Installers of battery storage racks join single power cables to battery modules in narrow aisles, where the cable must run down flat against the panel. They need a right-angle DC plug for the positive pole. It is fitted to the cable on site, pushed on blind, locks by itself, turns freely while locked and comes off by hand without tools. It is only parted with the circuit isolated.

The receptacle exists. It has a Ø6 mm pin inside a round collar, Ø15.6 outside and Ø11 inside. A ring 2 mm wide at the collar's tip is followed by a groove of Ø13.4. A Ø10.7 plug nose codes the positive pole. The cable is 25 mm², IEC 60228 class 5, with a jacket of Ø9 to 10.5. Installers strip 13 to 14 mm and crimp with hexagon dies 9 mm wide.

The maker produces connectors in moulded plastic and formed metal. Its strip tools cannot close a part that has an unbroken rim at both ends.

| Need | Target or limit |
|---|---|
| Volume | 200,000 a year |
| Duty | 1500 V DC, 120 A continuous |
| Fault, until the fuse clears | 3 kA for 20 ms |
| Heat made at 120 A | at most 7.2 W |
| Withstand voltage | 6000 V |
| Touch safety, unmated | no live metal reached by a Ø12 finger |
| Length along the cable | at most 75 mm |
| Depth along the pin | at most 27 mm |
| Width | at most 21 mm |
| Mass | at most 42 g |
| Push to mate | at most 60 N |
| Force to release the lock | at most 15 N |
| Pull on the locked plug | 90 N |
| Pull held by the cable entry alone | 50 N |
| Water, mated | IP67 |
| Temperature at the live parts | −40 to +110 °C |

# The design

**1. What the brief loads**

Three load cases set the sizes. At 120 A, 7.2 W allows 7.2 / 120² = 0.5 mΩ from pin to cable. A 90 N pull goes through whatever locks on the collar's 2 mm ring. A 50 N cable pull goes through the cable entry. At 1500 V, the metal also needs unbroken insulation wherever a hand or water can come.

**2. Turning the current through 90° in copper**

A one-piece terminal cut from a block would start at 12.5 × 17.3 × 47.8 mm, or about 92 g of copper, most of it cut away. I split it into a forged crimp lug and a turned socket sleeve, both silvered copper.

- The barrel is Ø9.4 outside and Ø7 inside. That leaves 31 mm² of copper for a 25 mm² conductor. The bore is 14 mm deep, enough for the 13 to 14 mm strip. IEC 60228 lets a class 5 conductor reach Ø7.8, so whether the Ø7.8 flare gathers the thickest into the bore has to be tried; if not, the bore must grow.
- The sleeve's Ø8.54 knurled tenon is pressed into the lug's Ø8.5 eye. A conical shoulder seats it and a staked rim locks it.
- Ahead of the lug, the sleeve still has 21 mm² round its spring recess (Ø8.7 over Ø7).

**3. A contact that stays springy when warm**

Slotting the sleeve into spring fingers would save a piece, but soft copper relaxes when held bent at 110 °C. A separate crown spring of 0.25 mm beryllium copper does the pressing.

- Twelve leaves narrow to Ø5.6, so the Ø6 pin lifts each by 0.2 mm. That is four times the pin's 0.05 mm side play in the Ø6.1 bore.
- As a simple beam, a leaf gives 2.3 to 3.7 N for spans of 9.9 to 8.4 mm. At 3.7 N the stress is 3.7 × 8.4 / 4 / 0.0141 = 550 MPa, or 690 MPa with the pin hard to one side, against a yield of 930 MPa.
- The strip tools cannot close two whole rims, so the ties between leaves alternate from end to end and one seam stays open.
- Ten leaves are tied at both ends, which gives 10 × 2 × 1.35 × 0.25 = 6.75 mm². At 3 kA that is 440 A/mm², which warms them by about 90 K in 20 ms. The 1.1 mm ties are narrower, 5.5 mm² in all, and run hotter over the short way to the sleeve. The two leaves at the seam have one tie each and are not counted. They still touch the pin: an even share of 250 A would put 740 A/mm² through the one tied half and warm it by about 250 K.

**4. Insulation as one moulding**

Two clipped shells would leave a joint beside live metal. The head, in PA6-GF30 V0, is instead moulded round the finished terminal.

- The nose is 1.0 mm thick over the sleeve and 0.94 mm at the rear corner of the seal groove. The 6000 V test puts 6.4 kV/mm across that corner.
- The sleeve stops 4.4 mm inside the nose tip, behind a Ø6.9 bore.
- The wall between the collar's space and the lug is 1.2 mm. The latch pocket lies outside the insulation.

**5. A lock that lets the plug turn**

A springy arm cut lengthwise into the 1.2 mm shroud wall would be simplest. It must lift 1.4 mm to leave the groove with clearance. At 1.5% strain it needs √(1.5 × 1.2 × 1.4 / 0.015) = 13 mm of length, and the shroud is 9.4 mm deep.

A sliding catch with its own coil spring fits below the shroud. Moving it straight down would clear the groove most directly, but the cable leaves there and the thumb has to push from the side. So the slider runs left and 35° down, for 1.6 mm.

- At rest the catch reaches 0.9 mm past the collar's edge. Pressed, it stands about 0.5 mm clear. The groove runs all round, so the plug swivels.
- An 18.5° ramp lets the entering collar push the catch aside.
- The square back overlaps the ring by about 1.9 mm², so 90 N presses with 47 MPa. The bolt then bears on the front wall of its window in the shroud.
- The spring gives 2.2 N at rest and 4.1 N pressed (1.18 N/mm, 7.5 mm free, 5.6 and 4.0 mm fitted). A rib on the cover stops the slider before the coils close.

**6. Sealing and holding a jacket that varies by 1.5 mm**

A plain rubber bush squeezed endwise would seal, but only rubber friction would hold the cable. I put a silicone sleeve inside a nylon cage with twelve fingers. The nut's 40° cone closes the fingers, which press the sleeve's cuff on the jacket and bite with small claws.

- The same thrust presses the sleeve's flange on the end of the head's spigot.
- The nut is nylon. Its 3 cm³ or so would weigh about 25 g in brass and break the mass limit.
- The nut also covers the crimp. The barrel stands 11 mm out of the spigot for the 9 mm die, and that length is shared with the gland.
- A silicone ring on the nose seals in the collar, squeezed 0.3 mm a side.

**Making 200,000 a year**

- Head: insert moulding with two side slides and 0.6° draft. Pins fill both bores of the terminal.
- Lug: forged lying flat with 5° draft, then turned, drilled, reamed and silvered.
- Sleeve: turned from bar in two set-ups, knurled and silvered.
- Crown spring: stamped from hardened strip in a progressive die, then waisted, closed and silvered.
- Slider, cover, cage: injection moulded. The cage's slots open to one end, so the tool draws straight.
- Nut: injection moulded on an unscrewing core. Four outer jaws keep the flats parallel.
- Nose and cable seals: compression moulded in silicone, parted away from the sealing faces.
- Return spring: coiled from 0.35 mm stainless wire.
- Bought: one silicone O-ring, 12.5 × 1.5.

**Putting it together**

1. Press the sleeve into the lug and stake its rim.
2. Mould the head round them.
3. Curl the crown spring in a funnel and push it in until it opens in its recess.
4. Lay the slider in its pocket and push it up its groove until the button comes through the wall.
5. Set the return spring on its post and push it down into its cup.
6. Snap on the latch cover from the front.
7. Fit the nose seal and O-ring.
8. Put the cable seal in the cage, slip both over the barrel and run on the nut.

On site, the nut, cage and seal go on the cable before crimping. Afterwards the nut is tightened to 3 N·m.

**Check against the brief**

| Target | Verdict |
|---|---|
| 200,000 a year | Not costed; tooled processes are chosen for it |
| 1500 V, 120 A continuous | 1500 V not met: the path from the nut's tail to the barrel is too short; 120 A to be tested, with a temperature-rise run |
| 3 kA for 20 ms | Not shown; the seam leaves are the doubt. Their real share of the current has to be worked out, and if it would soften them they must be left flat, clear of the pin; then to be tested |
| Heat at most 7.2 W | To be tested; about 3 W expected |
| 6000 V | To be tested |
| Finger safety | Met: Ø6.9 opening, metal 4.4 mm inside |
| Length 75 mm | Met: 66 mm, or 66.7 mm where a thick jacket stops the nut short |
| Depth 27 mm | Met: 24.5 mm, from the nose tip to the nut's corners |
| Width 21 mm | Met: 18.4 mm |
| Mass 42 g | Met: 37 g |
| Push 60 N | To be tested; pin friction is about 13 N at a coefficient of 0.3, the latch adds an estimated 7 to 25 N, and the nose seal's drag comes on top |
| Release 15 N | To be tested; 7 to 12 N expected with friction |
| Locked pull 90 N | To be tested hot; 47 MPa on the catch |
| Cable entry 50 N | To be tested; about 115 N expected on a Ø9 jacket, 55 N at the loosest tolerances |
| IP67 mated | To be tested |
| −40 to +110 °C | To be tested |

**Weak spots I don't accept**

Water can enter the nut's tail, and from there to the live barrel is only about 4 mm: 1.8 mm along the squeezed flange's edge and 2.15 mm across the spigot's end. This path must be lengthened before release, to at least the creepage distance in IEC 60664-1; the model still has the short path. That distance has to be worked out from the kind of insulation, the pollution degree and the nylon's resistance to tracking. So does the way to reach it. A skirt on the seal's flange, running up the barrel inside the spigot, would add its own depth but thin the threaded wall, and a longer gland has only 75 − 66.7 = 8.3 mm to grow. The path under the cuff, about 11 mm along the jacket, must reach the same distance.

Length alone won't hold back water under a slack nut, which could give someone a shock at 1500 V, so the fitting instructions set a tightening torque of 3 N·m. The IP67 and cable-pull tests are to be run at that torque.

The latch ramp locks up if friction reaches about 0.5, so grit or wear there could keep the plug from going on unless the button is pressed. This is open too: friction has to be measured on gritty and worn parts. If it comes near that figure, the slider must be moulded in a slipperier plastic that still bears the 47 MPa. A flatter ramp would gain little, as below about 15° its front would no longer clear the collar's edge.

**Weak spots I accept**

- Nothing quenches an arc, so the plug must never be pulled under load.
- The locked plug can move about 0.7 mm along the pin.
- The crimp is permanent, and of the seals only the one on the nose can be renewed without cutting the cable.

design.py (build123d, millimetres) builds the pieces and their assembly, and ends with product, the parts list, where each made piece names the folder of its shop programs. Its other words: bodies: what moves as one, the first standing still; joins: how the copies of a body hold; joints: a tree, each at 0 in the pose drawn; lifted: off the floor for this move; flexible: thin and springy; stops: copies that meet at the end of a range; springs: their two ends; order: each copy with the way it comes from, and how far; show: about six seconds of the product at work; stands: false if it is held, hung or bolted down; set: formed after fitting; comes_out: pulls right out; bends: pressed aside as the other moves; yearly: how many are made in a year; spec: the ratings, loads, sizes and flows of such a product; tools: tool points with their payload.

FILE: design.py
"""Right-angle energy storage plug, 1500 V DC, 120 A, positive pole, for 25 mm2 cable."""
from math import cos, isclose, radians, sin, tan

from build123d import *


DRAFT = 0.6
SLOPE = tan(radians(DRAFT))
PLAY, SEAM = 0.2, 0.1

# Head. Its origin, shared by cover, slider and lug, is where the socket axis (Y) meets the cable axis (Z).
HEAD_R, HEAD_DEPTH, HEAD_BASE = 9.2, 16.8, -20
FRONT, BACK = -HEAD_DEPTH / 2, HEAD_DEPTH / 2
FRONT_CHAMFER, BACK_CHAMFER, EDGE_R = 2.2, 1.5, 0.3
# The receptacle's collar is 15.6 outside and 11 inside, with a ring 2 wide before its groove of 13.4
SHROUD_Y, SHROUD_BORE, GAP_FLOOR = -9.7, 16, -0.3
NOSE_D, NOSE_Y, NOSE_BORE, NOSE_CHAMFER, NOSE_FLARE = 10.7, -15.4, 6.9, 0.4, 0.5  # 10.7 codes the positive pole
GROOVE_D, GROOVE_FRONT, GROOVE_BACK = 9.2, -14.3, -11
RIB_COUNT, RIB_Y, RIB_PITCH, RIB_R, RIB_ARC_R, RIB_LIFT = 3, -0.8, 3.3, 0.8, 8.3, 0.85
SPINE_TOP, SPINE_W, SPINE_Y, SPINE_FLANK, SPINE_RAMP = 10, 2.6, -5.5, 60, 30
KEY_ANGLES, KEY_R, KEY_H = (232, 251.5), 1, 0.35
SCOOP_DEPTH, SCOOP_H, SCOOP_R = 1, 15.6, 2.5
SCOOP_BACK = 5
BADGE_D, BADGE_DEPTH = 6.2, 0.2
THREAD_D, THREAD_PITCH = 15.2, 1.411  # gland thread Pg 9, DIN 40430; the nut's crests leave 13.86 clear
SPIGOT_L, SPIGOT_END_D, SPIGOT_LEAD, SPIGOT_ROOT_D, SPIGOT_ROOT_L = 10.5, 13.7, 1, 15, 0.7
ORING_BORE, ORING_CORD, ORING_SEAT_D, ORING_SEAT_W = 12.5, 1.5, 12.9, 2  # squeezed 20% by the nut's mouth

# Latch cover
COVER_TOP, COVER_BOTTOM, COVER_RIGHT, COVER_PEAK = -6.2, -17.6, 6.3, -8
COVER_BACK, COVER_CORNER, TAB_END, TAB_H = -0.8, 2, 2.5, 3.4
WINDOW, WINDOW_Y, WINDOW_Z = 1.7, 0.35, COVER_TOP - TAB_H / 2
COVER_WALL, BARB_H, BARB_L, RAIL_W = 1, 0.5, 1.4, 0.8
HOOK_T, HOOK_TOP, HOOK_Y, HOOK_FLOOR = 0.8, -15.2, -1.7, -0.4  # holds the corner across from the window
COVER_INSIDE, COVER_UNDER = -HEAD_R + COVER_WALL, FRONT + COVER_WALL

# Latch slider and its spring. It runs down to the left; U is along its travel and V across, from the socket axis.
BUTTON_D, BUTTON_END, BUTTON_Y, BUTTON_Z, BUTTON_EDGE = 4.2, HEAD_R, -3.9, -11.7, 0.6
BOLT_U, BOLT_V, BOLT_W = -9.6, -4.4, 2  # its lower flank slides on the sill of the shroud's window
CATCH_U, CATCH_SKEW, SILL_X = -5.6, 24, -2.5  # 0.9 into the collar's groove, 0.5 clear when pressed
CATCH_BACK, CATCH_LAND, CATCH_RAMP = GAP_FLOOR - 2.5, 0.6, 18.5  # drops in 0.3 before the collar bottoms
SLIDE_ANGLE, STROKE, FITTING_TRAVEL = 35, 1.6, 4.4
SLIDE = Vector(cos(radians(SLIDE_ANGLE)), 0, sin(radians(SLIDE_ANGLE)))
BUTTON_DROP, DIMPLE_R, DIMPLE_DEPTH, DIMPLE_Y = 2.1, 6, 1.1, -3.5  # a fingertip follows the whole stroke
POCKET_FLOOR, POCKET_FOOT = -1.5, -17
SLIDER_FRONT, SLIDER_BACK = COVER_UNDER + PLAY, POCKET_FLOOR - PLAY
SLIDER_LEFT, SLIDER_RIGHT, SLIDER_TOP, SLIDER_FOOT, SLIDER_U = -5.6, 5.7, -8.1, -14, -8.7
SLIDER_CHAMFER, CORING_L, CORING_W, CORING_X = 0.5, 5, 2, 1.8
TONGUE_U, TONGUE_V, TONGUE_L, TONGUE_W, TONGUE_H = -1, -10.1, 6, 1.2, 1
SPRING_V, POST_D, POST_L, SEAT_U, SEAT_V, CUP_DEPTH, STOP_V = -8.4, 2.1, 1, -14.3, -7.3, 1, -10.6
SPRING_D, SPRING_WIRE, SPRING_COILS, SPRING_FREE = 3, 0.35, 6, 7.5  # 2.2 N at rest, 4.1 N pressed
SPRING_L = SLIDER_U - SEAT_U

# Crimp lug
BARREL_D, BARREL_END, BARREL_CHAMFER = 9.4, -41.5, 0.4  # stands 11 free, for a hexagon die 9 wide
BARREL_BORE, BARREL_DEPTH, BARREL_FLARE = 7, 14, 7.8  # 25 mm2 conductor, IEC 60228
PALM_W, PALM_FRONT, PALM_BACK, PALM_FOOT, EYE_D = 12.5, 0.9, 6.3, -18, 8.5
SPOTFACE_D, SPOTFACE_DEPTH, SPOTFACE_CONE = 11, 0.6, 118  # seats the sleeve's shoulder
SHANK_D, SHANK_FOOT, FORGE_DRAFT, FORGE_R, FORGE_STOCK = 11.5, -18.5, 5, 1.5, 1
DRILL_POINT = 140

# Socket sleeve and crown spring, for the receptacle's 6 mm pin, which the bore guides before and behind the spring
SLEEVE_Y, SLEEVE_BORE, SLEEVE_CHAMFER = -11, 6.1, 0.15
SLEEVE_D, SLEEVE_DRILL, SLEEVE_DEPTH, NECK_D, NECK_L, SHOULDER_D = 8.7, 5.8, 15, 7.2, 2, 10.4
SHOULDER_L, SLEEVE_L = PALM_FRONT - SLEEVE_Y, PALM_BACK - SLEEVE_Y
TENON_D = EYE_D + 0.04  # press fit with a straight knurl, whose teeth cut into the eye and carry the current
RECESS_D, RECESS_START, RECESS_END = 7, 3, 14.2
RIM_BORE, RIM_DEPTH, RIM_FLARE = 7, 0.7, 0.5
CROWN_T, CROWN_L, CROWN_BAND, CROWN_BEND_R, CROWN_PRESS = 0.25, 11, 1.1, 0.6, 0.04
LEAVES, LEAF_W, LEAF_SPAN, WAIST_D = 12, 1.35, 8.4, 5.6  # each leaf presses on the pin with about 3 N
LEAF_STEP = 360 / LEAVES
CROWN_CORNER = RECESS_D / 2 + CROWN_PRESS - CROWN_T - CROWN_BEND_R
CROWN_INSIDE = CROWN_CORNER * cos(radians(LEAF_STEP / 2)) + CROWN_BEND_R

# Nose seal, drawn free. Stretched 3% on its seat it is 11.6 across, and the collar squeezes it by a quarter.
SEAL_BORE, SEAL_D, SEAL_W, SEAL_BASE, SEAL_RIB_W, SEAL_RIB_PITCH = 8.9, 11.4, 2.8, 0.5, 1.2, 1.4

# Gland nut, from its tail upward. On a 9 jacket it runs home; on a 10.5 jacket it is tight 0.7 short, with the O-ring covered.
NUT_L, COLLAR_D, COLLAR_Z, TAIL_D, TAIL_L, TAIL_R, EXIT_D = 36, 17.3, 32.2, 15, 3, 0.8, 10.8
GRIP_D, GRIP_AF, GRIP_FOOT, GRIP_TOP = 18.1, 17, 5.6, 31.3  # 17 mm spanner, ISO 272
FLATS, FLUTES, FLUTE_STEP, FLUTE_W, FLUTE_DEPTH = 6, 4, 5, 0.6, 0.2
MOUTH_D, MOUTH_L, LEAD_IN_D, LEAD_IN_L, NUT_THREAD_END, NUT_BORE = 15.3, 2.9, 16.1, 0.9, 26.3, 13.8
CONE_ANGLE, CONE_FOOT, CONE_TOP = 40, 2.3, 3.8  # run home, it closes the fingers round the cuff from 11.6 to 9.9

# Gland cage and cable seal. The fingers grip the jacket through the cuff and with their claws.
CAGE_D, CAGE_L, CAGE_WALL, FINGERS, FINGER_L, SLOT_W = 13.6, 22, 0.8, 12, 10.5, 0.6
CLAW_D, CLAW_L, CLAW_RAMP, CLAW_LEAD, HEEL_L = 10.6, 1.2, 0.3, 0.2, 1
LINER_R, LINER_L = CAGE_D / 2 - CAGE_WALL, CAGE_L - CLAW_L
CUFF_R = LINER_R - LINER_L * SLOPE
CAGE_BORE = [(LINER_R, 0), (CUFF_R, -LINER_L), (CLAW_D / 2, -LINER_L - CLAW_RAMP), (CLAW_D / 2, CLAW_LEAD - CAGE_L)]
FLANGE_D, FLANGE_T = 13.7, 2.3
FLANGE_BORE, FLANGE_SQUEEZE = 9.5, 0.5  # shut in by barrel and nut, it is pressed on the spigot's end by the cage
LINER_BORE, CUFF_BORE, CUFF_MOUTH, CUFF_L, CUFF_LEAD = 10.6, 10, 10.9, 3.5, 0.6  # 60 Shore A, for jackets of 9 to 10.5

AXIS_Z = NUT_L - HEAD_BASE
THREAD_TOP = HEAD_BASE - SPIGOT_ROOT_L - ORING_SEAT_W
CAGE_TOP = NUT_L - SPIGOT_L - FLANGE_T + FLANGE_SQUEEZE


def front_plane(y):
    """Sketch plane at y, with X and Z as its axes; its normal points to the front."""
    return Plane.XZ.offset(-y)


def slide_plane(y):
    """The same plane, with U and V as its axes."""
    return Plane((0, y, 0), x_dir=SLIDE, z_dir=(0, -1, 0))


def latch_point(u, v=SPRING_V, y=BUTTON_Y):
    """A point of the latch in the product; unless told otherwise, on the return spring's axis."""
    return slide_plane(y).from_local_coords((u, v, 0)) + Vector(0, 0, AXIS_Z)


def drill_tip(d):
    return d / 2 / tan(radians(DRILL_POINT / 2))


def seat_depth(d):
    """How far the lug's conical seat lies under the palm's face at this diameter."""
    return SPOTFACE_DEPTH + (SPOTFACE_D - d) / 2 / tan(radians(SPOTFACE_CONE / 2))


def shroud_outline(gap=0):
    """The shroud with the two keys on which the cover slides."""
    with BuildSketch() as outline:
        Circle(HEAD_R + gap)
        for angle in KEY_ANGLES:
            with PolarLocations(HEAD_R + KEY_H - KEY_R, 1, angle):
                Circle(KEY_R + gap)
    return outline.sketch


def cover_skin(gap):
    """The cover's wall round the head's front left corner; with no gap, its seat in the head."""
    top, bottom, right, back = COVER_TOP - gap, COVER_BOTTOM + gap, COVER_RIGHT - gap, COVER_BACK - gap
    tab_end, tab_foot = TAB_END - gap, COVER_TOP - TAB_H + gap
    with BuildPart() as skin:
        with BuildSketch() as plan:
            Rectangle(2 * HEAD_R, HEAD_DEPTH)
            chamfer(plan.vertices(), FRONT_CHAMFER)
            offset(amount=-COVER_WALL, kind=Kind.INTERSECTION, mode=Mode.SUBTRACT)
        extrude(amount=HEAD_BASE)
        with BuildSketch(Plane.XZ):
            Polygon((-HEAD_R, top), (-HEAD_R, bottom), (right, bottom), (right, COVER_PEAK - gap), (right / 2, top), align=None)
            add(shroud_outline(gap), mode=Mode.SUBTRACT)
        extrude(amount=HEAD_DEPTH, both=True, mode=Mode.INTERSECT)
        with BuildSketch(Plane.YZ):
            Polygon((FRONT, top), (FRONT, bottom), (back - COVER_CORNER, bottom), (back, bottom + COVER_CORNER),
                    (back, tab_foot), (tab_end, tab_foot), (tab_end, top), align=None)
        extrude(amount=HEAD_R, both=True, mode=Mode.INTERSECT)
    return skin.part


def catch_window():
    """The bolt's way through the shroud. The sill slopes with the travel and takes the collar's side thrust."""
    with BuildPart() as window:
        with BuildSketch(front_plane(COVER_UNDER)):
            with Locations((SILL_X, COVER_TOP)):
                Rectangle(HEAD_R, TAB_H, align=Align.MAX)
            with Locations(Rot(0, 0, SLIDE_ANGLE)), Locations((0, BOLT_V - SEAM)):
                Rectangle(2 * HEAD_R, HEAD_R, align=Align.MAX, mode=Mode.SUBTRACT)
        extrude(amount=COVER_UNDER - POCKET_FLOOR)
    return window.part


def right_openings():
    """The button's hole, oblong as the button sinks on its way in, and the window of the cover's hook."""
    with BuildPart() as openings:
        with BuildSketch(Plane.YZ.offset(SLIDER_RIGHT - PLAY)):
            with Locations((BUTTON_Y, BUTTON_Z - BUTTON_DROP / 2)):
                SlotCenterToCenter(BUTTON_DROP, BUTTON_D + 2 * PLAY, rotation=90)
            with Locations((HOOK_FLOOR, COVER_BOTTOM + SEAM)):
                Rectangle(HOOK_FLOOR - HOOK_Y + SEAM, BARB_L + 2 * SEAM, align=(Align.MAX, Align.MIN))
        extrude(amount=HEAD_R)
    return openings.part


def head_body():
    """The head's outer form, without the room of the terminal."""
    nose_r, bore_r = NOSE_D / 2, NOSE_BORE / 2
    seat_top, spigot_end = HEAD_BASE - SPIGOT_ROOT_L, HEAD_BASE - SPIGOT_L
    with BuildPart() as spine:
        rise = SPINE_TOP - SHROUD_BORE / 2
        with BuildSketch(Plane.XZ), Locations((0, SPINE_TOP)):
            Trapezoid(SPINE_W + 2 * rise / tan(radians(SPINE_FLANK)), rise, SPINE_FLANK, align=(Align.CENTER, Align.MAX))
            Circle(HEAD_R, align=(Align.CENTER, Align.MAX), mode=Mode.INTERSECT)
        extrude(amount=HEAD_DEPTH, both=True)
        rear = BACK - BACK_CHAMFER - (SPINE_TOP - HEAD_R)
        with BuildSketch(Plane.YZ), Locations((0, SPINE_TOP)):
            Polygon((SPINE_Y, 0), (SPINE_Y - rise / tan(radians(SPINE_RAMP)), -rise), (rear + rise, -rise), (rear, 0), align=None)
        extrude(amount=HEAD_R, both=True, mode=Mode.INTERSECT)

    with BuildPart() as head:
        with BuildSketch(Plane.XZ):
            Circle(HEAD_R)
            Rectangle(2 * HEAD_R, -HEAD_BASE, align=(Align.CENTER, Align.MAX))
        extrude(amount=BACK, both=True)
        for side, size in ((0, FRONT_CHAMFER), (-1, BACK_CHAMFER)):
            chamfer(head.faces().sort_by(Axis.Y)[side].edges().sort_by(Axis.Z)[1:], size)
        fillet(head.faces().sort_by(Axis.Z)[0].edges(), EDGE_R)
        with BuildSketch(front_plane(SHROUD_Y)):
            add(shroud_outline())
        extrude(amount=SHROUD_Y - FRONT - FRONT_CHAMFER)

        # Grip ribs, spine, thumb scoop and the round recess in the back
        with Locations(front_plane(RIB_Y)):
            with Locations([(0, RIB_LIFT, (k - RIB_COUNT // 2) * RIB_PITCH) for k in range(RIB_COUNT)]):
                Torus(RIB_ARC_R, RIB_R, rotation=(0, 0, -90))
        add(spine.part)
        with BuildPart(mode=Mode.SUBTRACT) as scoop:
            with Locations((HEAD_R - SCOOP_DEPTH, SCOOP_BACK, BUTTON_Z)):
                Box(3 * SCOOP_R, HEAD_DEPTH, SCOOP_H, align=(Align.MIN, Align.MAX, Align.CENTER))
            fillet(scoop.edges(), SCOOP_R)
        with BuildSketch(front_plane(BACK)):
            Circle(BADGE_D / 2)
        extrude(amount=BADGE_DEPTH, mode=Mode.SUBTRACT)

        # Shroud bore, then the nose with its seal groove
        with BuildSketch(Plane.ZX.offset(SHROUD_Y)):
            Circle(SHROUD_BORE / 2)
        extrude(amount=GAP_FLOOR - SHROUD_Y, taper=DRAFT, mode=Mode.SUBTRACT)
        with BuildSketch():
            Polygon((0, GAP_FLOOR), (0, SLEEVE_Y), (bore_r, SLEEVE_Y), (bore_r, NOSE_Y + NOSE_FLARE), (bore_r + NOSE_FLARE, NOSE_Y),
                    (nose_r - NOSE_CHAMFER, NOSE_Y), (nose_r, NOSE_Y + NOSE_CHAMFER), (nose_r, GROOVE_FRONT),
                    (GROOVE_D / 2, GROOVE_FRONT), (GROOVE_D / 2, GROOVE_BACK), (nose_r, GROOVE_BACK),
                    (nose_r + (GAP_FLOOR - GROOVE_BACK) * SLOPE, GAP_FLOOR), align=None)
        revolve(axis=Axis.Y)

        # Spigot with O-ring seat and thread; the roots of seat, nose and shroud are rounded
        with BuildSketch(Plane.XZ):
            Polygon((0, HEAD_BASE), (0, spigot_end), (SPIGOT_END_D / 2, spigot_end), (THREAD_D / 2, spigot_end + SPIGOT_LEAD),
                    (THREAD_D / 2, THREAD_TOP), (ORING_SEAT_D / 2, THREAD_TOP), (ORING_SEAT_D / 2, seat_top),
                    (SPIGOT_ROOT_D / 2, seat_top), (SPIGOT_ROOT_D / 2, HEAD_BASE), align=None)
        revolve(axis=Axis.Z)
        circles = head.edges().filter_by(GeomType.CIRCLE)
        fillet(circles.filter_by(lambda e: isclose(e.radius, ORING_SEAT_D / 2) or isclose(e.arc_center.Y, GAP_FLOOR)), EDGE_R)

        # Cover seat and barb
        add(cover_skin(0), mode=Mode.SUBTRACT)
        with BuildSketch(Plane.XY.offset(WINDOW_Z)), Locations((COVER_INSIDE, WINDOW_Y + BARB_L / 2)):
            Polygon((0, 0), (-BARB_H, 0), (-BARB_H, -PLAY), (0, -BARB_L), align=None)
        extrude(amount=BARB_L / 2, both=True)

        # Slider pocket with the spring's cup and the tongue's groove
        with BuildSketch(front_plane(COVER_UNDER)):
            with Locations((SLIDER_RIGHT, COVER_TOP)):
                Rectangle(SLIDER_RIGHT - COVER_INSIDE + PLAY, COVER_TOP - POCKET_FOOT, align=Align.MAX)
            add(shroud_outline(), mode=Mode.SUBTRACT)
            with Locations((0, SLIDER_TOP + PLAY)):
                Rectangle(HEAD_R, HEAD_R, align=Align.MIN, mode=Mode.SUBTRACT)
            with Locations(Rot(0, 0, SLIDE_ANGLE)), Locations((SEAT_U + CUP_DEPTH, SEAT_V)):
                Rectangle(HEAD_R, HEAD_R, align=Align.MAX, mode=Mode.SUBTRACT)
        extrude(amount=COVER_UNDER - POCKET_FLOOR, taper=DRAFT, mode=Mode.SUBTRACT)
        with BuildSketch(Plane(slide_plane(BUTTON_Y).from_local_coords((SEAT_U, SPRING_V)), x_dir=(0, -1, 0), z_dir=SLIDE)):
            with Locations((HEAD_R / 2, 0)):
                SlotCenterToCenter(HEAD_R, SPRING_D + 2 * PLAY)
        extrude(amount=CUP_DEPTH + PLAY, mode=Mode.SUBTRACT)
        with BuildSketch(slide_plane(POCKET_FLOOR)), Locations((TONGUE_U + PLAY, TONGUE_V)):
            Rectangle(TONGUE_L + FITTING_TRAVEL + 2 * PLAY, TONGUE_W + 2 * PLAY, align=(Align.MAX, Align.CENTER))
        extrude(amount=-TONGUE_H, mode=Mode.SUBTRACT)

        # Room for the cover's hook, catch window, right wall's openings and dimple
        with BuildSketch(front_plane(COVER_UNDER)), Locations((SLIDER_RIGHT, COVER_BOTTOM)):
            Rectangle(HOOK_T + BARB_H + PLAY, HOOK_TOP + PLAY - COVER_BOTTOM, align=(Align.MAX, Align.MIN))
        extrude(amount=COVER_UNDER - HOOK_FLOOR, taper=DRAFT, mode=Mode.SUBTRACT)
        add([catch_window(), right_openings()], mode=Mode.SUBTRACT)
        with Locations((HEAD_R - SCOOP_DEPTH - DIMPLE_DEPTH + DIMPLE_R, DIMPLE_Y, BUTTON_Z - BUTTON_DROP / 2)):
            Sphere(DIMPLE_R, mode=Mode.SUBTRACT)
    return head.part


def make_head():
    with BuildPart() as head:
        add(head_body())
        add([make_lug(), front_plane(SLEEVE_Y) * make_sleeve()], mode=Mode.SUBTRACT)
    return head.solids().sort_by(SortBy.VOLUME)[-1]  # the terminal's two bores stay empty


def make_cover():
    with BuildPart() as cover:
        add(cover_skin(SEAM))
        with BuildSketch(Plane.YZ), Locations((WINDOW_Y, WINDOW_Z)):
            Rectangle(WINDOW, WINDOW)
        extrude(amount=-HEAD_R, mode=Mode.SUBTRACT)
        # One rib keeps the spring in its cup; the other stops the slider, against the spring's seat
        for v, tip in ((SPRING_V, BUTTON_Y - SPRING_D / 2 - PLAY), (STOP_V, SLIDER_BACK)):
            with BuildSketch(slide_plane(COVER_UNDER)), Locations((SLIDER_U - STROKE, v)):
                Rectangle(SPRING_L - STROKE - CUP_DEPTH - SEAM, RAIL_W, align=(Align.MAX, Align.CENTER))
            extrude(amount=COVER_UNDER - tip, taper=DRAFT)
        # The hook snaps into the head's right wall
        with BuildSketch(front_plane(COVER_UNDER)), Locations((SLIDER_RIGHT - SEAM, COVER_BOTTOM + SEAM)):
            Rectangle(HOOK_T, HOOK_TOP - COVER_BOTTOM - SEAM, align=(Align.MAX, Align.MIN))
        extrude(amount=COVER_UNDER - HOOK_FLOOR + SEAM, taper=DRAFT)
        with BuildSketch(Plane.XY.offset(COVER_BOTTOM + PLAY)), Locations((SLIDER_RIGHT - SEAM, HOOK_Y)):
            Polygon((-SEAM, 0), (BARB_H, 0), (BARB_H, PLAY), (-SEAM, HOOK_FLOOR - SEAM - HOOK_Y), align=None)
        extrude(amount=BARB_L)
    return cover.part


def make_slider():
    """A plate under the shroud, with the bolt on top, the button at the right, and a guide tongue behind."""
    ramp, length = radians(CATCH_RAMP), CATCH_U - BOLT_U
    shoulder = SLIDER_RIGHT - (SLIDER_BACK - COVER_UNDER) * SLOPE  # rests on the pocket's drafted wall
    with BuildPart() as slider:
        # The bolt's end is the catch. Toward the front it falls away, so that the entering collar drives it aside
        with BuildSketch(front_plane(CATCH_BACK - CATCH_LAND)) as bolt:
            with Locations(Rot(0, 0, SLIDE_ANGLE)), Locations((CATCH_U, BOLT_V)):
                Polygon((0, 0), (-BOLT_W * tan(radians(CATCH_SKEW)), BOLT_W), (-length, BOLT_W), (-length, 0), align=None)
        extrude(amount=-CATCH_LAND)
        extrude(bolt.sketch, (CATCH_BACK - CATCH_LAND - SLIDER_FRONT) / cos(ramp), dir=Vector(0, -cos(ramp), 0) - SLIDE * sin(ramp))
        with BuildSketch(front_plane(SLIDER_BACK)):
            with Locations((SLIDER_LEFT, SLIDER_FOOT)):
                Rectangle(shoulder - SLIDER_LEFT, SLIDER_TOP - SLIDER_FOOT, align=Align.MIN)
            with Locations(Rot(0, 0, SLIDE_ANGLE)), Locations((SLIDER_U, SPRING_V + SPRING_D / 2 + 2 * PLAY)):
                Rectangle(HEAD_R, HEAD_R, align=Align.MAX, mode=Mode.SUBTRACT)
            add(shroud_outline(PLAY), mode=Mode.SUBTRACT)
            add(bolt.sketch_local)
            Circle(SHROUD_BORE / 2 + PLAY, mode=Mode.SUBTRACT)
        extrude(amount=SLIDER_BACK - SLIDER_FRONT)
        split(bisect_by=Plane.YZ.offset(SLIDER_LEFT))
        split(bisect_by=Plane(SLIDE * BOLT_U, z_dir=SLIDE))
        chamfer(slider.faces().sort_by(Axis.X)[0].edges().sort_by(Axis.Y)[0], SLIDER_CHAMFER)
        with BuildSketch(front_plane(SLIDER_FRONT)), Locations((CORING_X, BUTTON_Z)):
            SlotOverall(CORING_L, CORING_W)
        extrude(amount=SLIDER_FRONT - CATCH_BACK, taper=DRAFT, mode=Mode.SUBTRACT)
        with BuildSketch(slide_plane(SLIDER_BACK)), Locations((TONGUE_U, TONGUE_V)):
            Rectangle(TONGUE_L, TONGUE_W, align=(Align.MAX, Align.CENTER))
        extrude(amount=-TONGUE_H)
        with BuildSketch(Plane.YZ.offset(shoulder)), Locations((BUTTON_Y, BUTTON_Z)):
            Circle(BUTTON_D / 2)
        extrude(amount=BUTTON_END - shoulder)
        fillet(slider.faces().sort_by(Axis.X)[-1].edges(), BUTTON_EDGE)
        with Locations(slide_plane(BUTTON_Y)), Locations((SLIDER_U - POST_L / 2, SPRING_V)):
            Cone(POST_D / 2, POST_D / 2 - PLAY, POST_L, rotation=(0, -90, 0))
    return slider.part


def make_spring():
    with BuildPart() as spring:
        with BuildSketch():
            Circle(SPRING_D / 2)
            Circle(SPRING_D / 2 - SPRING_WIRE, mode=Mode.SUBTRACT)
        extrude(amount=SPRING_L)
    return spring.part


def lug_forging():
    """A round shank that slopes into a flat palm behind the latch."""
    r, end, top = SHANK_D / 2, BARREL_END - FORGE_STOCK, PALM_FOOT + SHANK_D / 2
    with BuildPart() as forging:
        with BuildSketch(front_plane(PALM_FRONT)) as palm:
            Circle(PALM_W / 2)
            Rectangle(PALM_W, -PALM_FOOT, align=(Align.CENTER, Align.MAX))
            fillet(palm.vertices().group_by(Axis.Y)[0], 2 * FORGE_R)
        extrude(amount=PALM_FRONT - PALM_BACK, taper=FORGE_DRAFT)
        fillet(forging.faces().sort_by(Axis.Y)[-1].edges(), FORGE_R)
        with BuildSketch(Plane.YZ) as shank:
            Polygon((0, top), (0, end - r * tan(radians(FORGE_DRAFT))), (r, end), (r, top), align=None)
            fillet(shank.vertices().sort_by(Axis.Y)[1], FORGE_R)
        revolve(axis=Axis.Z)
        with BuildSketch(Plane.YZ), Locations((PALM_FRONT, PALM_FOOT)):
            Polygon((0, 0), (0, SHANK_D), (-SHANK_D, SHANK_D), (-SHANK_D, -SHANK_D), align=None)
        extrude(amount=SHANK_D, both=True, mode=Mode.SUBTRACT)
    return forging.part


def make_lug():
    bore_r, flare_r = BARREL_BORE / 2, BARREL_FLARE / 2
    with BuildPart() as lug:
        add(lug_forging())
        split(bisect_by=Plane.XY.offset(BARREL_END))
        with BuildSketch(Plane.XZ), Locations((0, BARREL_END)):
            Polygon((0, 0), (flare_r, 0), (bore_r, flare_r - bore_r), (bore_r, BARREL_DEPTH),
                    (0, BARREL_DEPTH + drill_tip(BARREL_BORE)), align=None)
            with Locations((BARREL_D / 2, 0)):
                Rectangle(SHANK_D, SHANK_FOOT - BARREL_END, align=Align.MIN)
        revolve(axis=Axis.Z, mode=Mode.SUBTRACT)
        chamfer(lug.faces().sort_by(Axis.Z)[0].outer_wire().edges(), BARREL_CHAMFER)
        with BuildSketch(), Locations((0, PALM_FRONT)):
            Polygon((0, 0), (SPOTFACE_D / 2, 0), (SPOTFACE_D / 2, SPOTFACE_DEPTH), (0, seat_depth(0)), align=None)
        revolve(axis=Axis.Y, mode=Mode.SUBTRACT)
        with Locations(Plane.ZX.offset(PALM_BACK)):
            CounterSinkHole(EYE_D / 2, EYE_D / 2 + RIM_FLARE, counter_sink_angle=90)
    return lug.part


def make_sleeve(staked=True):
    """Mouth at z = 0. The crown spring snaps into the recess; the far rim is staked into the lug."""
    body_r, tenon_r, bore_r, recess_r, rim_r = SLEEVE_D / 2, TENON_D / 2, SLEEVE_BORE / 2, RECESS_D / 2, RIM_BORE / 2
    flare = RIM_FLARE if staked else 0
    inside = [(bore_r + SLEEVE_CHAMFER, 0), (bore_r, -SLEEVE_CHAMFER), (bore_r, -RECESS_START), (recess_r, -RECESS_START),
              (recess_r, -RECESS_END), (bore_r, -RECESS_END), (bore_r, -SLEEVE_DEPTH), (SLEEVE_DRILL / 2, -SLEEVE_DEPTH),
              (0, -SLEEVE_DEPTH - drill_tip(SLEEVE_DRILL))]
    rim = [(0, RIM_DEPTH), (rim_r, RIM_DEPTH), (rim_r, RIM_FLARE), (rim_r + flare, 0), (tenon_r + flare, 0), (tenon_r, RIM_FLARE)]
    outside = [*[(d / 2, -SHOULDER_L - seat_depth(d)) for d in (TENON_D, SHOULDER_D)], (SHOULDER_D / 2, -SHOULDER_L),
               (body_r, -SHOULDER_L), (body_r, -NECK_L), (NECK_D / 2, 0)]
    with BuildPart() as sleeve:
        with BuildSketch(Plane.XZ):
            Polygon(*inside, *[(r, z - SLEEVE_L) for r, z in rim], *outside, align=None)
        revolve(axis=Axis.Z)
    return sleeve.part


def make_crown():
    """A ring of leaves that dip to a waist at z = 0. At both ends bent ties join them and bear on the sleeve."""
    with BuildPart() as crown:
        with BuildSketch(Plane.XY.offset(CROWN_L / 2)) as band:
            RegularPolygon(CROWN_INSIDE + CROWN_T, LEAVES, major_radius=False, rotation=LEAF_STEP / 2)
            fillet(band.vertices(), CROWN_BEND_R + CROWN_T)
            offset(amount=-CROWN_T, mode=Mode.SUBTRACT)
            Polygon((0, 0), (RECESS_D, 0), (RECESS_D, RECESS_D * tan(radians(LEAF_STEP))), align=None, mode=Mode.INTERSECT)
        tie = extrude(amount=-CROWN_BAND, mode=Mode.PRIVATE)
        for k in range(LEAVES - 1):
            with Locations(Location((0, 0, k % 2 * (CROWN_BAND - CROWN_L)), (0, 0, (k + 1) * LEAF_STEP))):
                add(tie)
        with BuildSketch(Plane.XZ):
            inside = [(CROWN_INSIDE, CROWN_L / 2), (CROWN_INSIDE, LEAF_SPAN / 2), (WAIST_D / 2, 0),
                      (CROWN_INSIDE, -LEAF_SPAN / 2), (CROWN_INSIDE, -CROWN_L / 2)]
            Polygon(*inside, *[(r + CROWN_T, z) for r, z in reversed(inside)], align=None)
        leaf = extrude(amount=LEAF_W / 2, both=True, mode=Mode.PRIVATE)
        with PolarLocations(0, LEAVES):
            add(leaf)
    return crown.part


def make_nose_seal():
    base_r = SEAL_BORE / 2 + SEAL_BASE
    with BuildPart() as seal:
        with BuildSketch(Plane.XZ):
            with Locations((base_r - SEAL_BASE / 2, 0)):
                Rectangle(SEAL_BASE, SEAL_W)
            for z in (-SEAL_RIB_PITCH / 2, SEAL_RIB_PITCH / 2):
                with BuildLine():
                    rib = Spline((base_r, z - SEAL_RIB_W / 2), (SEAL_D / 2, z), (base_r, z + SEAL_RIB_W / 2))
                    Line(rib @ 1, rib @ 0)
                make_face()
        revolve(axis=Axis.Z)
    return seal.part


def make_oring():
    with BuildPart() as ring:
        Torus((ORING_BORE + ORING_CORD) / 2, ORING_CORD / 2)
    return ring.part


def make_cable_seal():
    """The flange, on z = 0, seals on the spigot's end; the liner clears the crimp and ends in a thick cuff with a flared mouth."""
    flange_r, liner_r, cuff_r, cuff_top = FLANGE_BORE / 2, LINER_BORE / 2, CUFF_BORE / 2, CUFF_L - LINER_L
    with BuildPart() as seal:
        with BuildSketch(Plane.XZ) as wall:
            Polygon((flange_r, FLANGE_T), (flange_r, CUFF_LEAD), (liner_r, -CUFF_LEAD), (liner_r, cuff_top + CUFF_LEAD),
                    (cuff_r, cuff_top), (cuff_r, CUFF_LEAD - LINER_L), (CUFF_MOUTH / 2, -LINER_L), (CUFF_R, -LINER_L),
                    (LINER_R, 0), (FLANGE_D / 2, 0), (FLANGE_D / 2, FLANGE_T), align=None)
            fillet(wall.vertices().sort_by_distance((LINER_R, 0))[0], EDGE_R)
        revolve(axis=Axis.Z)
    return seal.part


def make_cage():
    """Top at z = 0. The fingers are drawn free; the nut's cone bears on their bevelled heels, over the cuff."""
    heel_r = CAGE_D / 2 - (CAGE_L - HEEL_L) * SLOPE
    with BuildPart() as cage:
        with BuildSketch(Plane.XZ) as wall:
            Polygon((CAGE_D / 2, 0), *CAGE_BORE, (CLAW_D / 2 + CLAW_LEAD, -CAGE_L),
                    (heel_r - HEEL_L * tan(radians(CONE_ANGLE)), -CAGE_L), (heel_r, HEEL_L - CAGE_L), align=None)
            fillet(wall.vertices().sort_by_distance((LINER_R, 0))[0], EDGE_R)
        revolve(axis=Axis.Z)
        with BuildSketch(Plane.YZ) as outline:
            with Locations((0, -CAGE_L)):
                Trapezoid(SLOT_W + 2 * FINGER_L * SLOPE, FINGER_L, 90 - DRAFT, align=(Align.CENTER, Align.MIN))
            fillet(outline.vertices().group_by(Axis.Y)[-1], EDGE_R)
        slot = extrude(amount=CAGE_D, mode=Mode.PRIVATE)
        with PolarLocations(0, FINGERS):
            add(slot, mode=Mode.SUBTRACT)
    return cage.part


def make_nut():
    grip_r, bore_r = GRIP_D / 2, NUT_BORE / 2
    with BuildPart() as nut:
        with BuildSketch(Plane.XZ) as wall:
            Polygon((EXIT_D / 2, 0), (TAIL_D / 2 - TAIL_L * SLOPE, 0), (TAIL_D / 2, TAIL_L), (grip_r, GRIP_FOOT), (grip_r, GRIP_TOP),
                    (COLLAR_D / 2, COLLAR_Z), (COLLAR_D / 2, NUT_L), (LEAD_IN_D / 2, NUT_L), (MOUTH_D / 2, NUT_L - LEAD_IN_L),
                    (MOUTH_D / 2, NUT_L - MOUTH_L), (THREAD_D / 2, NUT_L - MOUTH_L), (THREAD_D / 2, NUT_THREAD_END),
                    (bore_r, NUT_THREAD_END - SPIGOT_LEAD), (bore_r - (NUT_THREAD_END - SPIGOT_LEAD - CONE_TOP) * SLOPE, CONE_TOP),
                    (EXIT_D / 2 + CONE_FOOT * SLOPE, CONE_FOOT), align=None)
            for end, side, radius in ((0, -1, TAIL_R), (0, 0, EDGE_R), (-1, -1, EDGE_R / 2)):
                fillet(wall.vertices().group_by(Axis.Y)[end].sort_by(Axis.X)[side], radius)
        revolve(axis=Axis.Z)
        # Six spanner flats, and flutes on the corners between them
        with PolarLocations(GRIP_AF / 2, FLATS, 180 / FLATS):
            Box(grip_r, grip_r, COLLAR_Z, align=(Align.MIN, Align.CENTER, Align.MIN), mode=Mode.SUBTRACT)
        with BuildSketch(), Locations((grip_r, 0)):
            Polygon((-FLUTE_DEPTH, 0), (FLUTE_DEPTH, -FLUTE_W), (FLUTE_DEPTH, FLUTE_W), align=None)
        flute = extrude(amount=NUT_L, mode=Mode.PRIVATE)
        for k in range(FLUTES):
            with PolarLocations(0, FLATS, (k - (FLUTES - 1) / 2) * FLUTE_STEP):
                add(flute, mode=Mode.SUBTRACT)
    return nut.part


if __name__ == "__main__":
    assembly = Compound(children=[
        Location((0, 0, AXIS_Z)) * make_head(),  # Head-1
        Location((0, 0, AXIS_Z)) * make_lug(),  # Crimp lug-1
        Location((0, SLEEVE_Y, AXIS_Z), (90, 0, 0)) * make_sleeve(),  # Socket sleeve-1
        Location((0, SLEEVE_Y + (RECESS_START + RECESS_END) / 2, AXIS_Z), (90, 0, 180)) * make_crown(),  # Crown spring-1
        Location((0, 0, AXIS_Z)) * make_slider(),  # Latch slider-1
        Location(latch_point(SEAT_U), (0, 90 - SLIDE_ANGLE, 0)) * make_spring(),  # Return spring-1
        Location((0, 0, AXIS_Z)) * make_cover(),  # Latch cover-1
        Location((0, (GROOVE_FRONT + GROOVE_BACK) / 2, AXIS_Z), (90, 0, 0)) * make_nose_seal(),  # Nose seal-1
        Location((0, 0, AXIS_Z + THREAD_TOP + ORING_SEAT_W / 2)) * make_oring(),  # O-ring-1
        Location((0, 0, CAGE_TOP)) * make_cable_seal(),  # Cable seal-1
        Location((0, 0, CAGE_TOP)) * make_cage(),  # Gland cage-1
        Location((0, 0, 0)) * make_nut(),  # Gland nut-1
    ])

NYLON, ORANGE = "PA6-GF30 V0", "#f06a22 plastic"
SPIGOT_THREAD = {"male": True, "d": THREAD_D, "pitch": THREAD_PITCH,
                 "from": [0, 0, HEAD_BASE - SPIGOT_L + SPIGOT_LEAD], "to": [0, 0, THREAD_TOP]}
NUT_THREAD = {"male": False, "d": THREAD_D, "pitch": THREAD_PITCH, "from": [0, 0, NUT_L - MOUTH_L], "to": [0, 0, NUT_THREAD_END]}
NUT_OFF = -5 * 360

product = {
    "name": "Right-angle energy storage DC plug, 1500 V 120 A",
    "yearly": 200000,
    "pieces": {
        "Head": {"folder": "head", "material": NYLON, "finish": ORANGE, "threads": [SPIGOT_THREAD]},
        "Crimp lug": {"folder": "lug", "material": "copper ETP", "finish": "silver"},
        "Socket sleeve": {"folder": "sleeve", "material": "copper ETP", "finish": "silver", "set": True},
        # The crown's strip is C17200, mill-hardened to TM06 (yield 930 MPa or more); the name gives no temper
        "Crown spring": {"folder": "crown", "material": "beryllium copper", "finish": "silver", "flexible": True},
        "Latch slider": {"folder": "slider", "material": NYLON, "finish": ORANGE},
        "Return spring": {"folder": "spring", "material": "stainless steel 304", "finish": "stainless steel"},
        "Latch cover": {"folder": "cover", "material": NYLON, "finish": ORANGE},
        "Nose seal": {"folder": "nose_seal", "material": "silicone", "finish": "black rubber"},
        "O-ring": {"bought": f"ORING {ORING_BORE}x{ORING_CORD}", "material": "silicone", "finish": "#1f9c7c rubber"},
        "Cable seal": {"folder": "cable_seal", "material": "silicone", "finish": "white rubber"},
        "Gland cage": {"folder": "cage", "material": NYLON, "finish": "black plastic", "flexible": True},
        "Gland nut": {"folder": "nut", "material": NYLON, "finish": ORANGE, "threads": [NUT_THREAD]},
    },
    "bodies": {"head": ["Head-1"], "slider": ["Latch slider-1"], "nut": ["Gland nut-1"]},
    "joins": [
        ["Socket sleeve-1", "Crimp lug-1", "press"],
        ["Socket sleeve-1", "Crimp lug-1", "stake"],
        ["Head-1", "Crimp lug-1", "overmould"],
        ["Head-1", "Socket sleeve-1", "overmould"],
        ["Crown spring-1", "Socket sleeve-1", "snap"],  # it springs open in the recess
        ["Latch cover-1", "Head-1", "snap"],
    ],
    "joints": [  # the mated plug also swivels right round, but on the receptacle, which is sold apart
        {"name": "release", "type": "slide", "on": "head", "moves": "slider",
         "at": [BUTTON_END, BUTTON_Y, AXIS_Z + BUTTON_Z], "axis": list(-SLIDE), "range": [0, STROKE]},
        {"name": "gland", "type": "screw", "on": "head", "moves": "nut", "at": [0, 0, NUT_L], "axis": [0, 0, 1],
         "pitch": THREAD_PITCH, "range": [NUT_OFF, 0], "comes_out": True, "lifted": True},
    ],
    "stops": [
        {"joint": "release", "at": 0, "between": ["Latch slider-1", "Head-1"]},
        {"joint": "release", "at": STROKE, "between": ["Latch slider-1", "Latch cover-1"]},
        {"joint": "gland", "at": 0, "between": ["Gland nut-1", "Head-1"]},
    ],
    "springs": [{"copy": "Return spring-1", "from": ["head", list(latch_point(SEAT_U))], "to": ["slider", list(latch_point(SLIDER_U))]}],
    "bends": [["Gland cage-1", "Gland nut-1"]],
    "order": [
        {"put": ["Crimp lug-1"]},
        {"put": ["Socket sleeve-1"], "from": [0, -1, 0], "travel": 15},
        {"put": ["Head-1"], "from": [0, 0, 1], "travel": 40},
        {"put": ["Crown spring-1"], "from": [0, -1, 0], "travel": 25},  # curled small in a funnel, with its seam lapped
        {"put": ["Latch slider-1"], "path": [list(-SLIDE * FITTING_TRAVEL), [0, -20, 0]]},
        {"put": ["Return spring-1"], "from": [0, -1, 0], "travel": 15},  # set on its post, then pushed down into its cup
        {"put": ["Latch cover-1"], "from": [0, -1, 0], "travel": 20},
        {"put": ["Nose seal-1"], "from": [0, -1, 0], "travel": 10},
        {"put": ["O-ring-1"], "from": [0, 0, -1], "travel": 25},
        {"group": "gland insert", "steps": [{"put": ["Gland cage-1"]}, {"put": ["Cable seal-1"], "from": [0, 0, 1], "travel": 25}]},
        {"put": ["@gland insert"], "from": [0, 0, -1], "travel": 15},
        {"put": ["Gland nut-1"], "from": [0, 0, -1], "travel": 40},  # screwed on; tightened on site, after crimping
    ],
    "show": [
        {"move": {"release": STROKE}, "seconds": 1.2},
        {"move": {"release": 0}, "seconds": 0.8},
        {"move": {"gland": NUT_OFF}, "seconds": 2},
        {"move": {"gland": 0}, "seconds": 2},
    ],
    "stands": False,  # hangs on its receptacle
    "spec": {
        # The 3 kA is assumed, and borne only for the 20 ms until the battery's fuse clears; 7.2 W is the limit of 0.5 mOhm;
        # IP67 holds only when mated, with the cable fitted; the three loads are assumed hand loads
        "volts": 1500, "amps": 120, "hz": 0, "ka": 3, "watts_lost": 7.2, "ip": 67, "grams": 37,
        "size": [None, None, 66],
        "mates": [["Socket sleeve-1", "storage connector pin 6"], ["Head-1", "storage connector collar, positive code 10.7"],
                  ["Crimp lug-1", "crimp barrel 25 mm2"]],
        "loads": [{"on": "Latch slider-1", "newtons": 90, "way": [0, -1, 0],  # a pull on the locked plug
                   "at": list(latch_point(CATCH_U - BOLT_W / 2, BOLT_V + BOLT_W / 2, CATCH_BACK))},
                  {"joint": "release", "newtons": 100}, {"joint": "gland", "newton_metres": 3}],
        "swap": {"pull": [0, 1, 0], "grip": "Head-1", "release": "release", "live": False, "tools": False},
    },
}
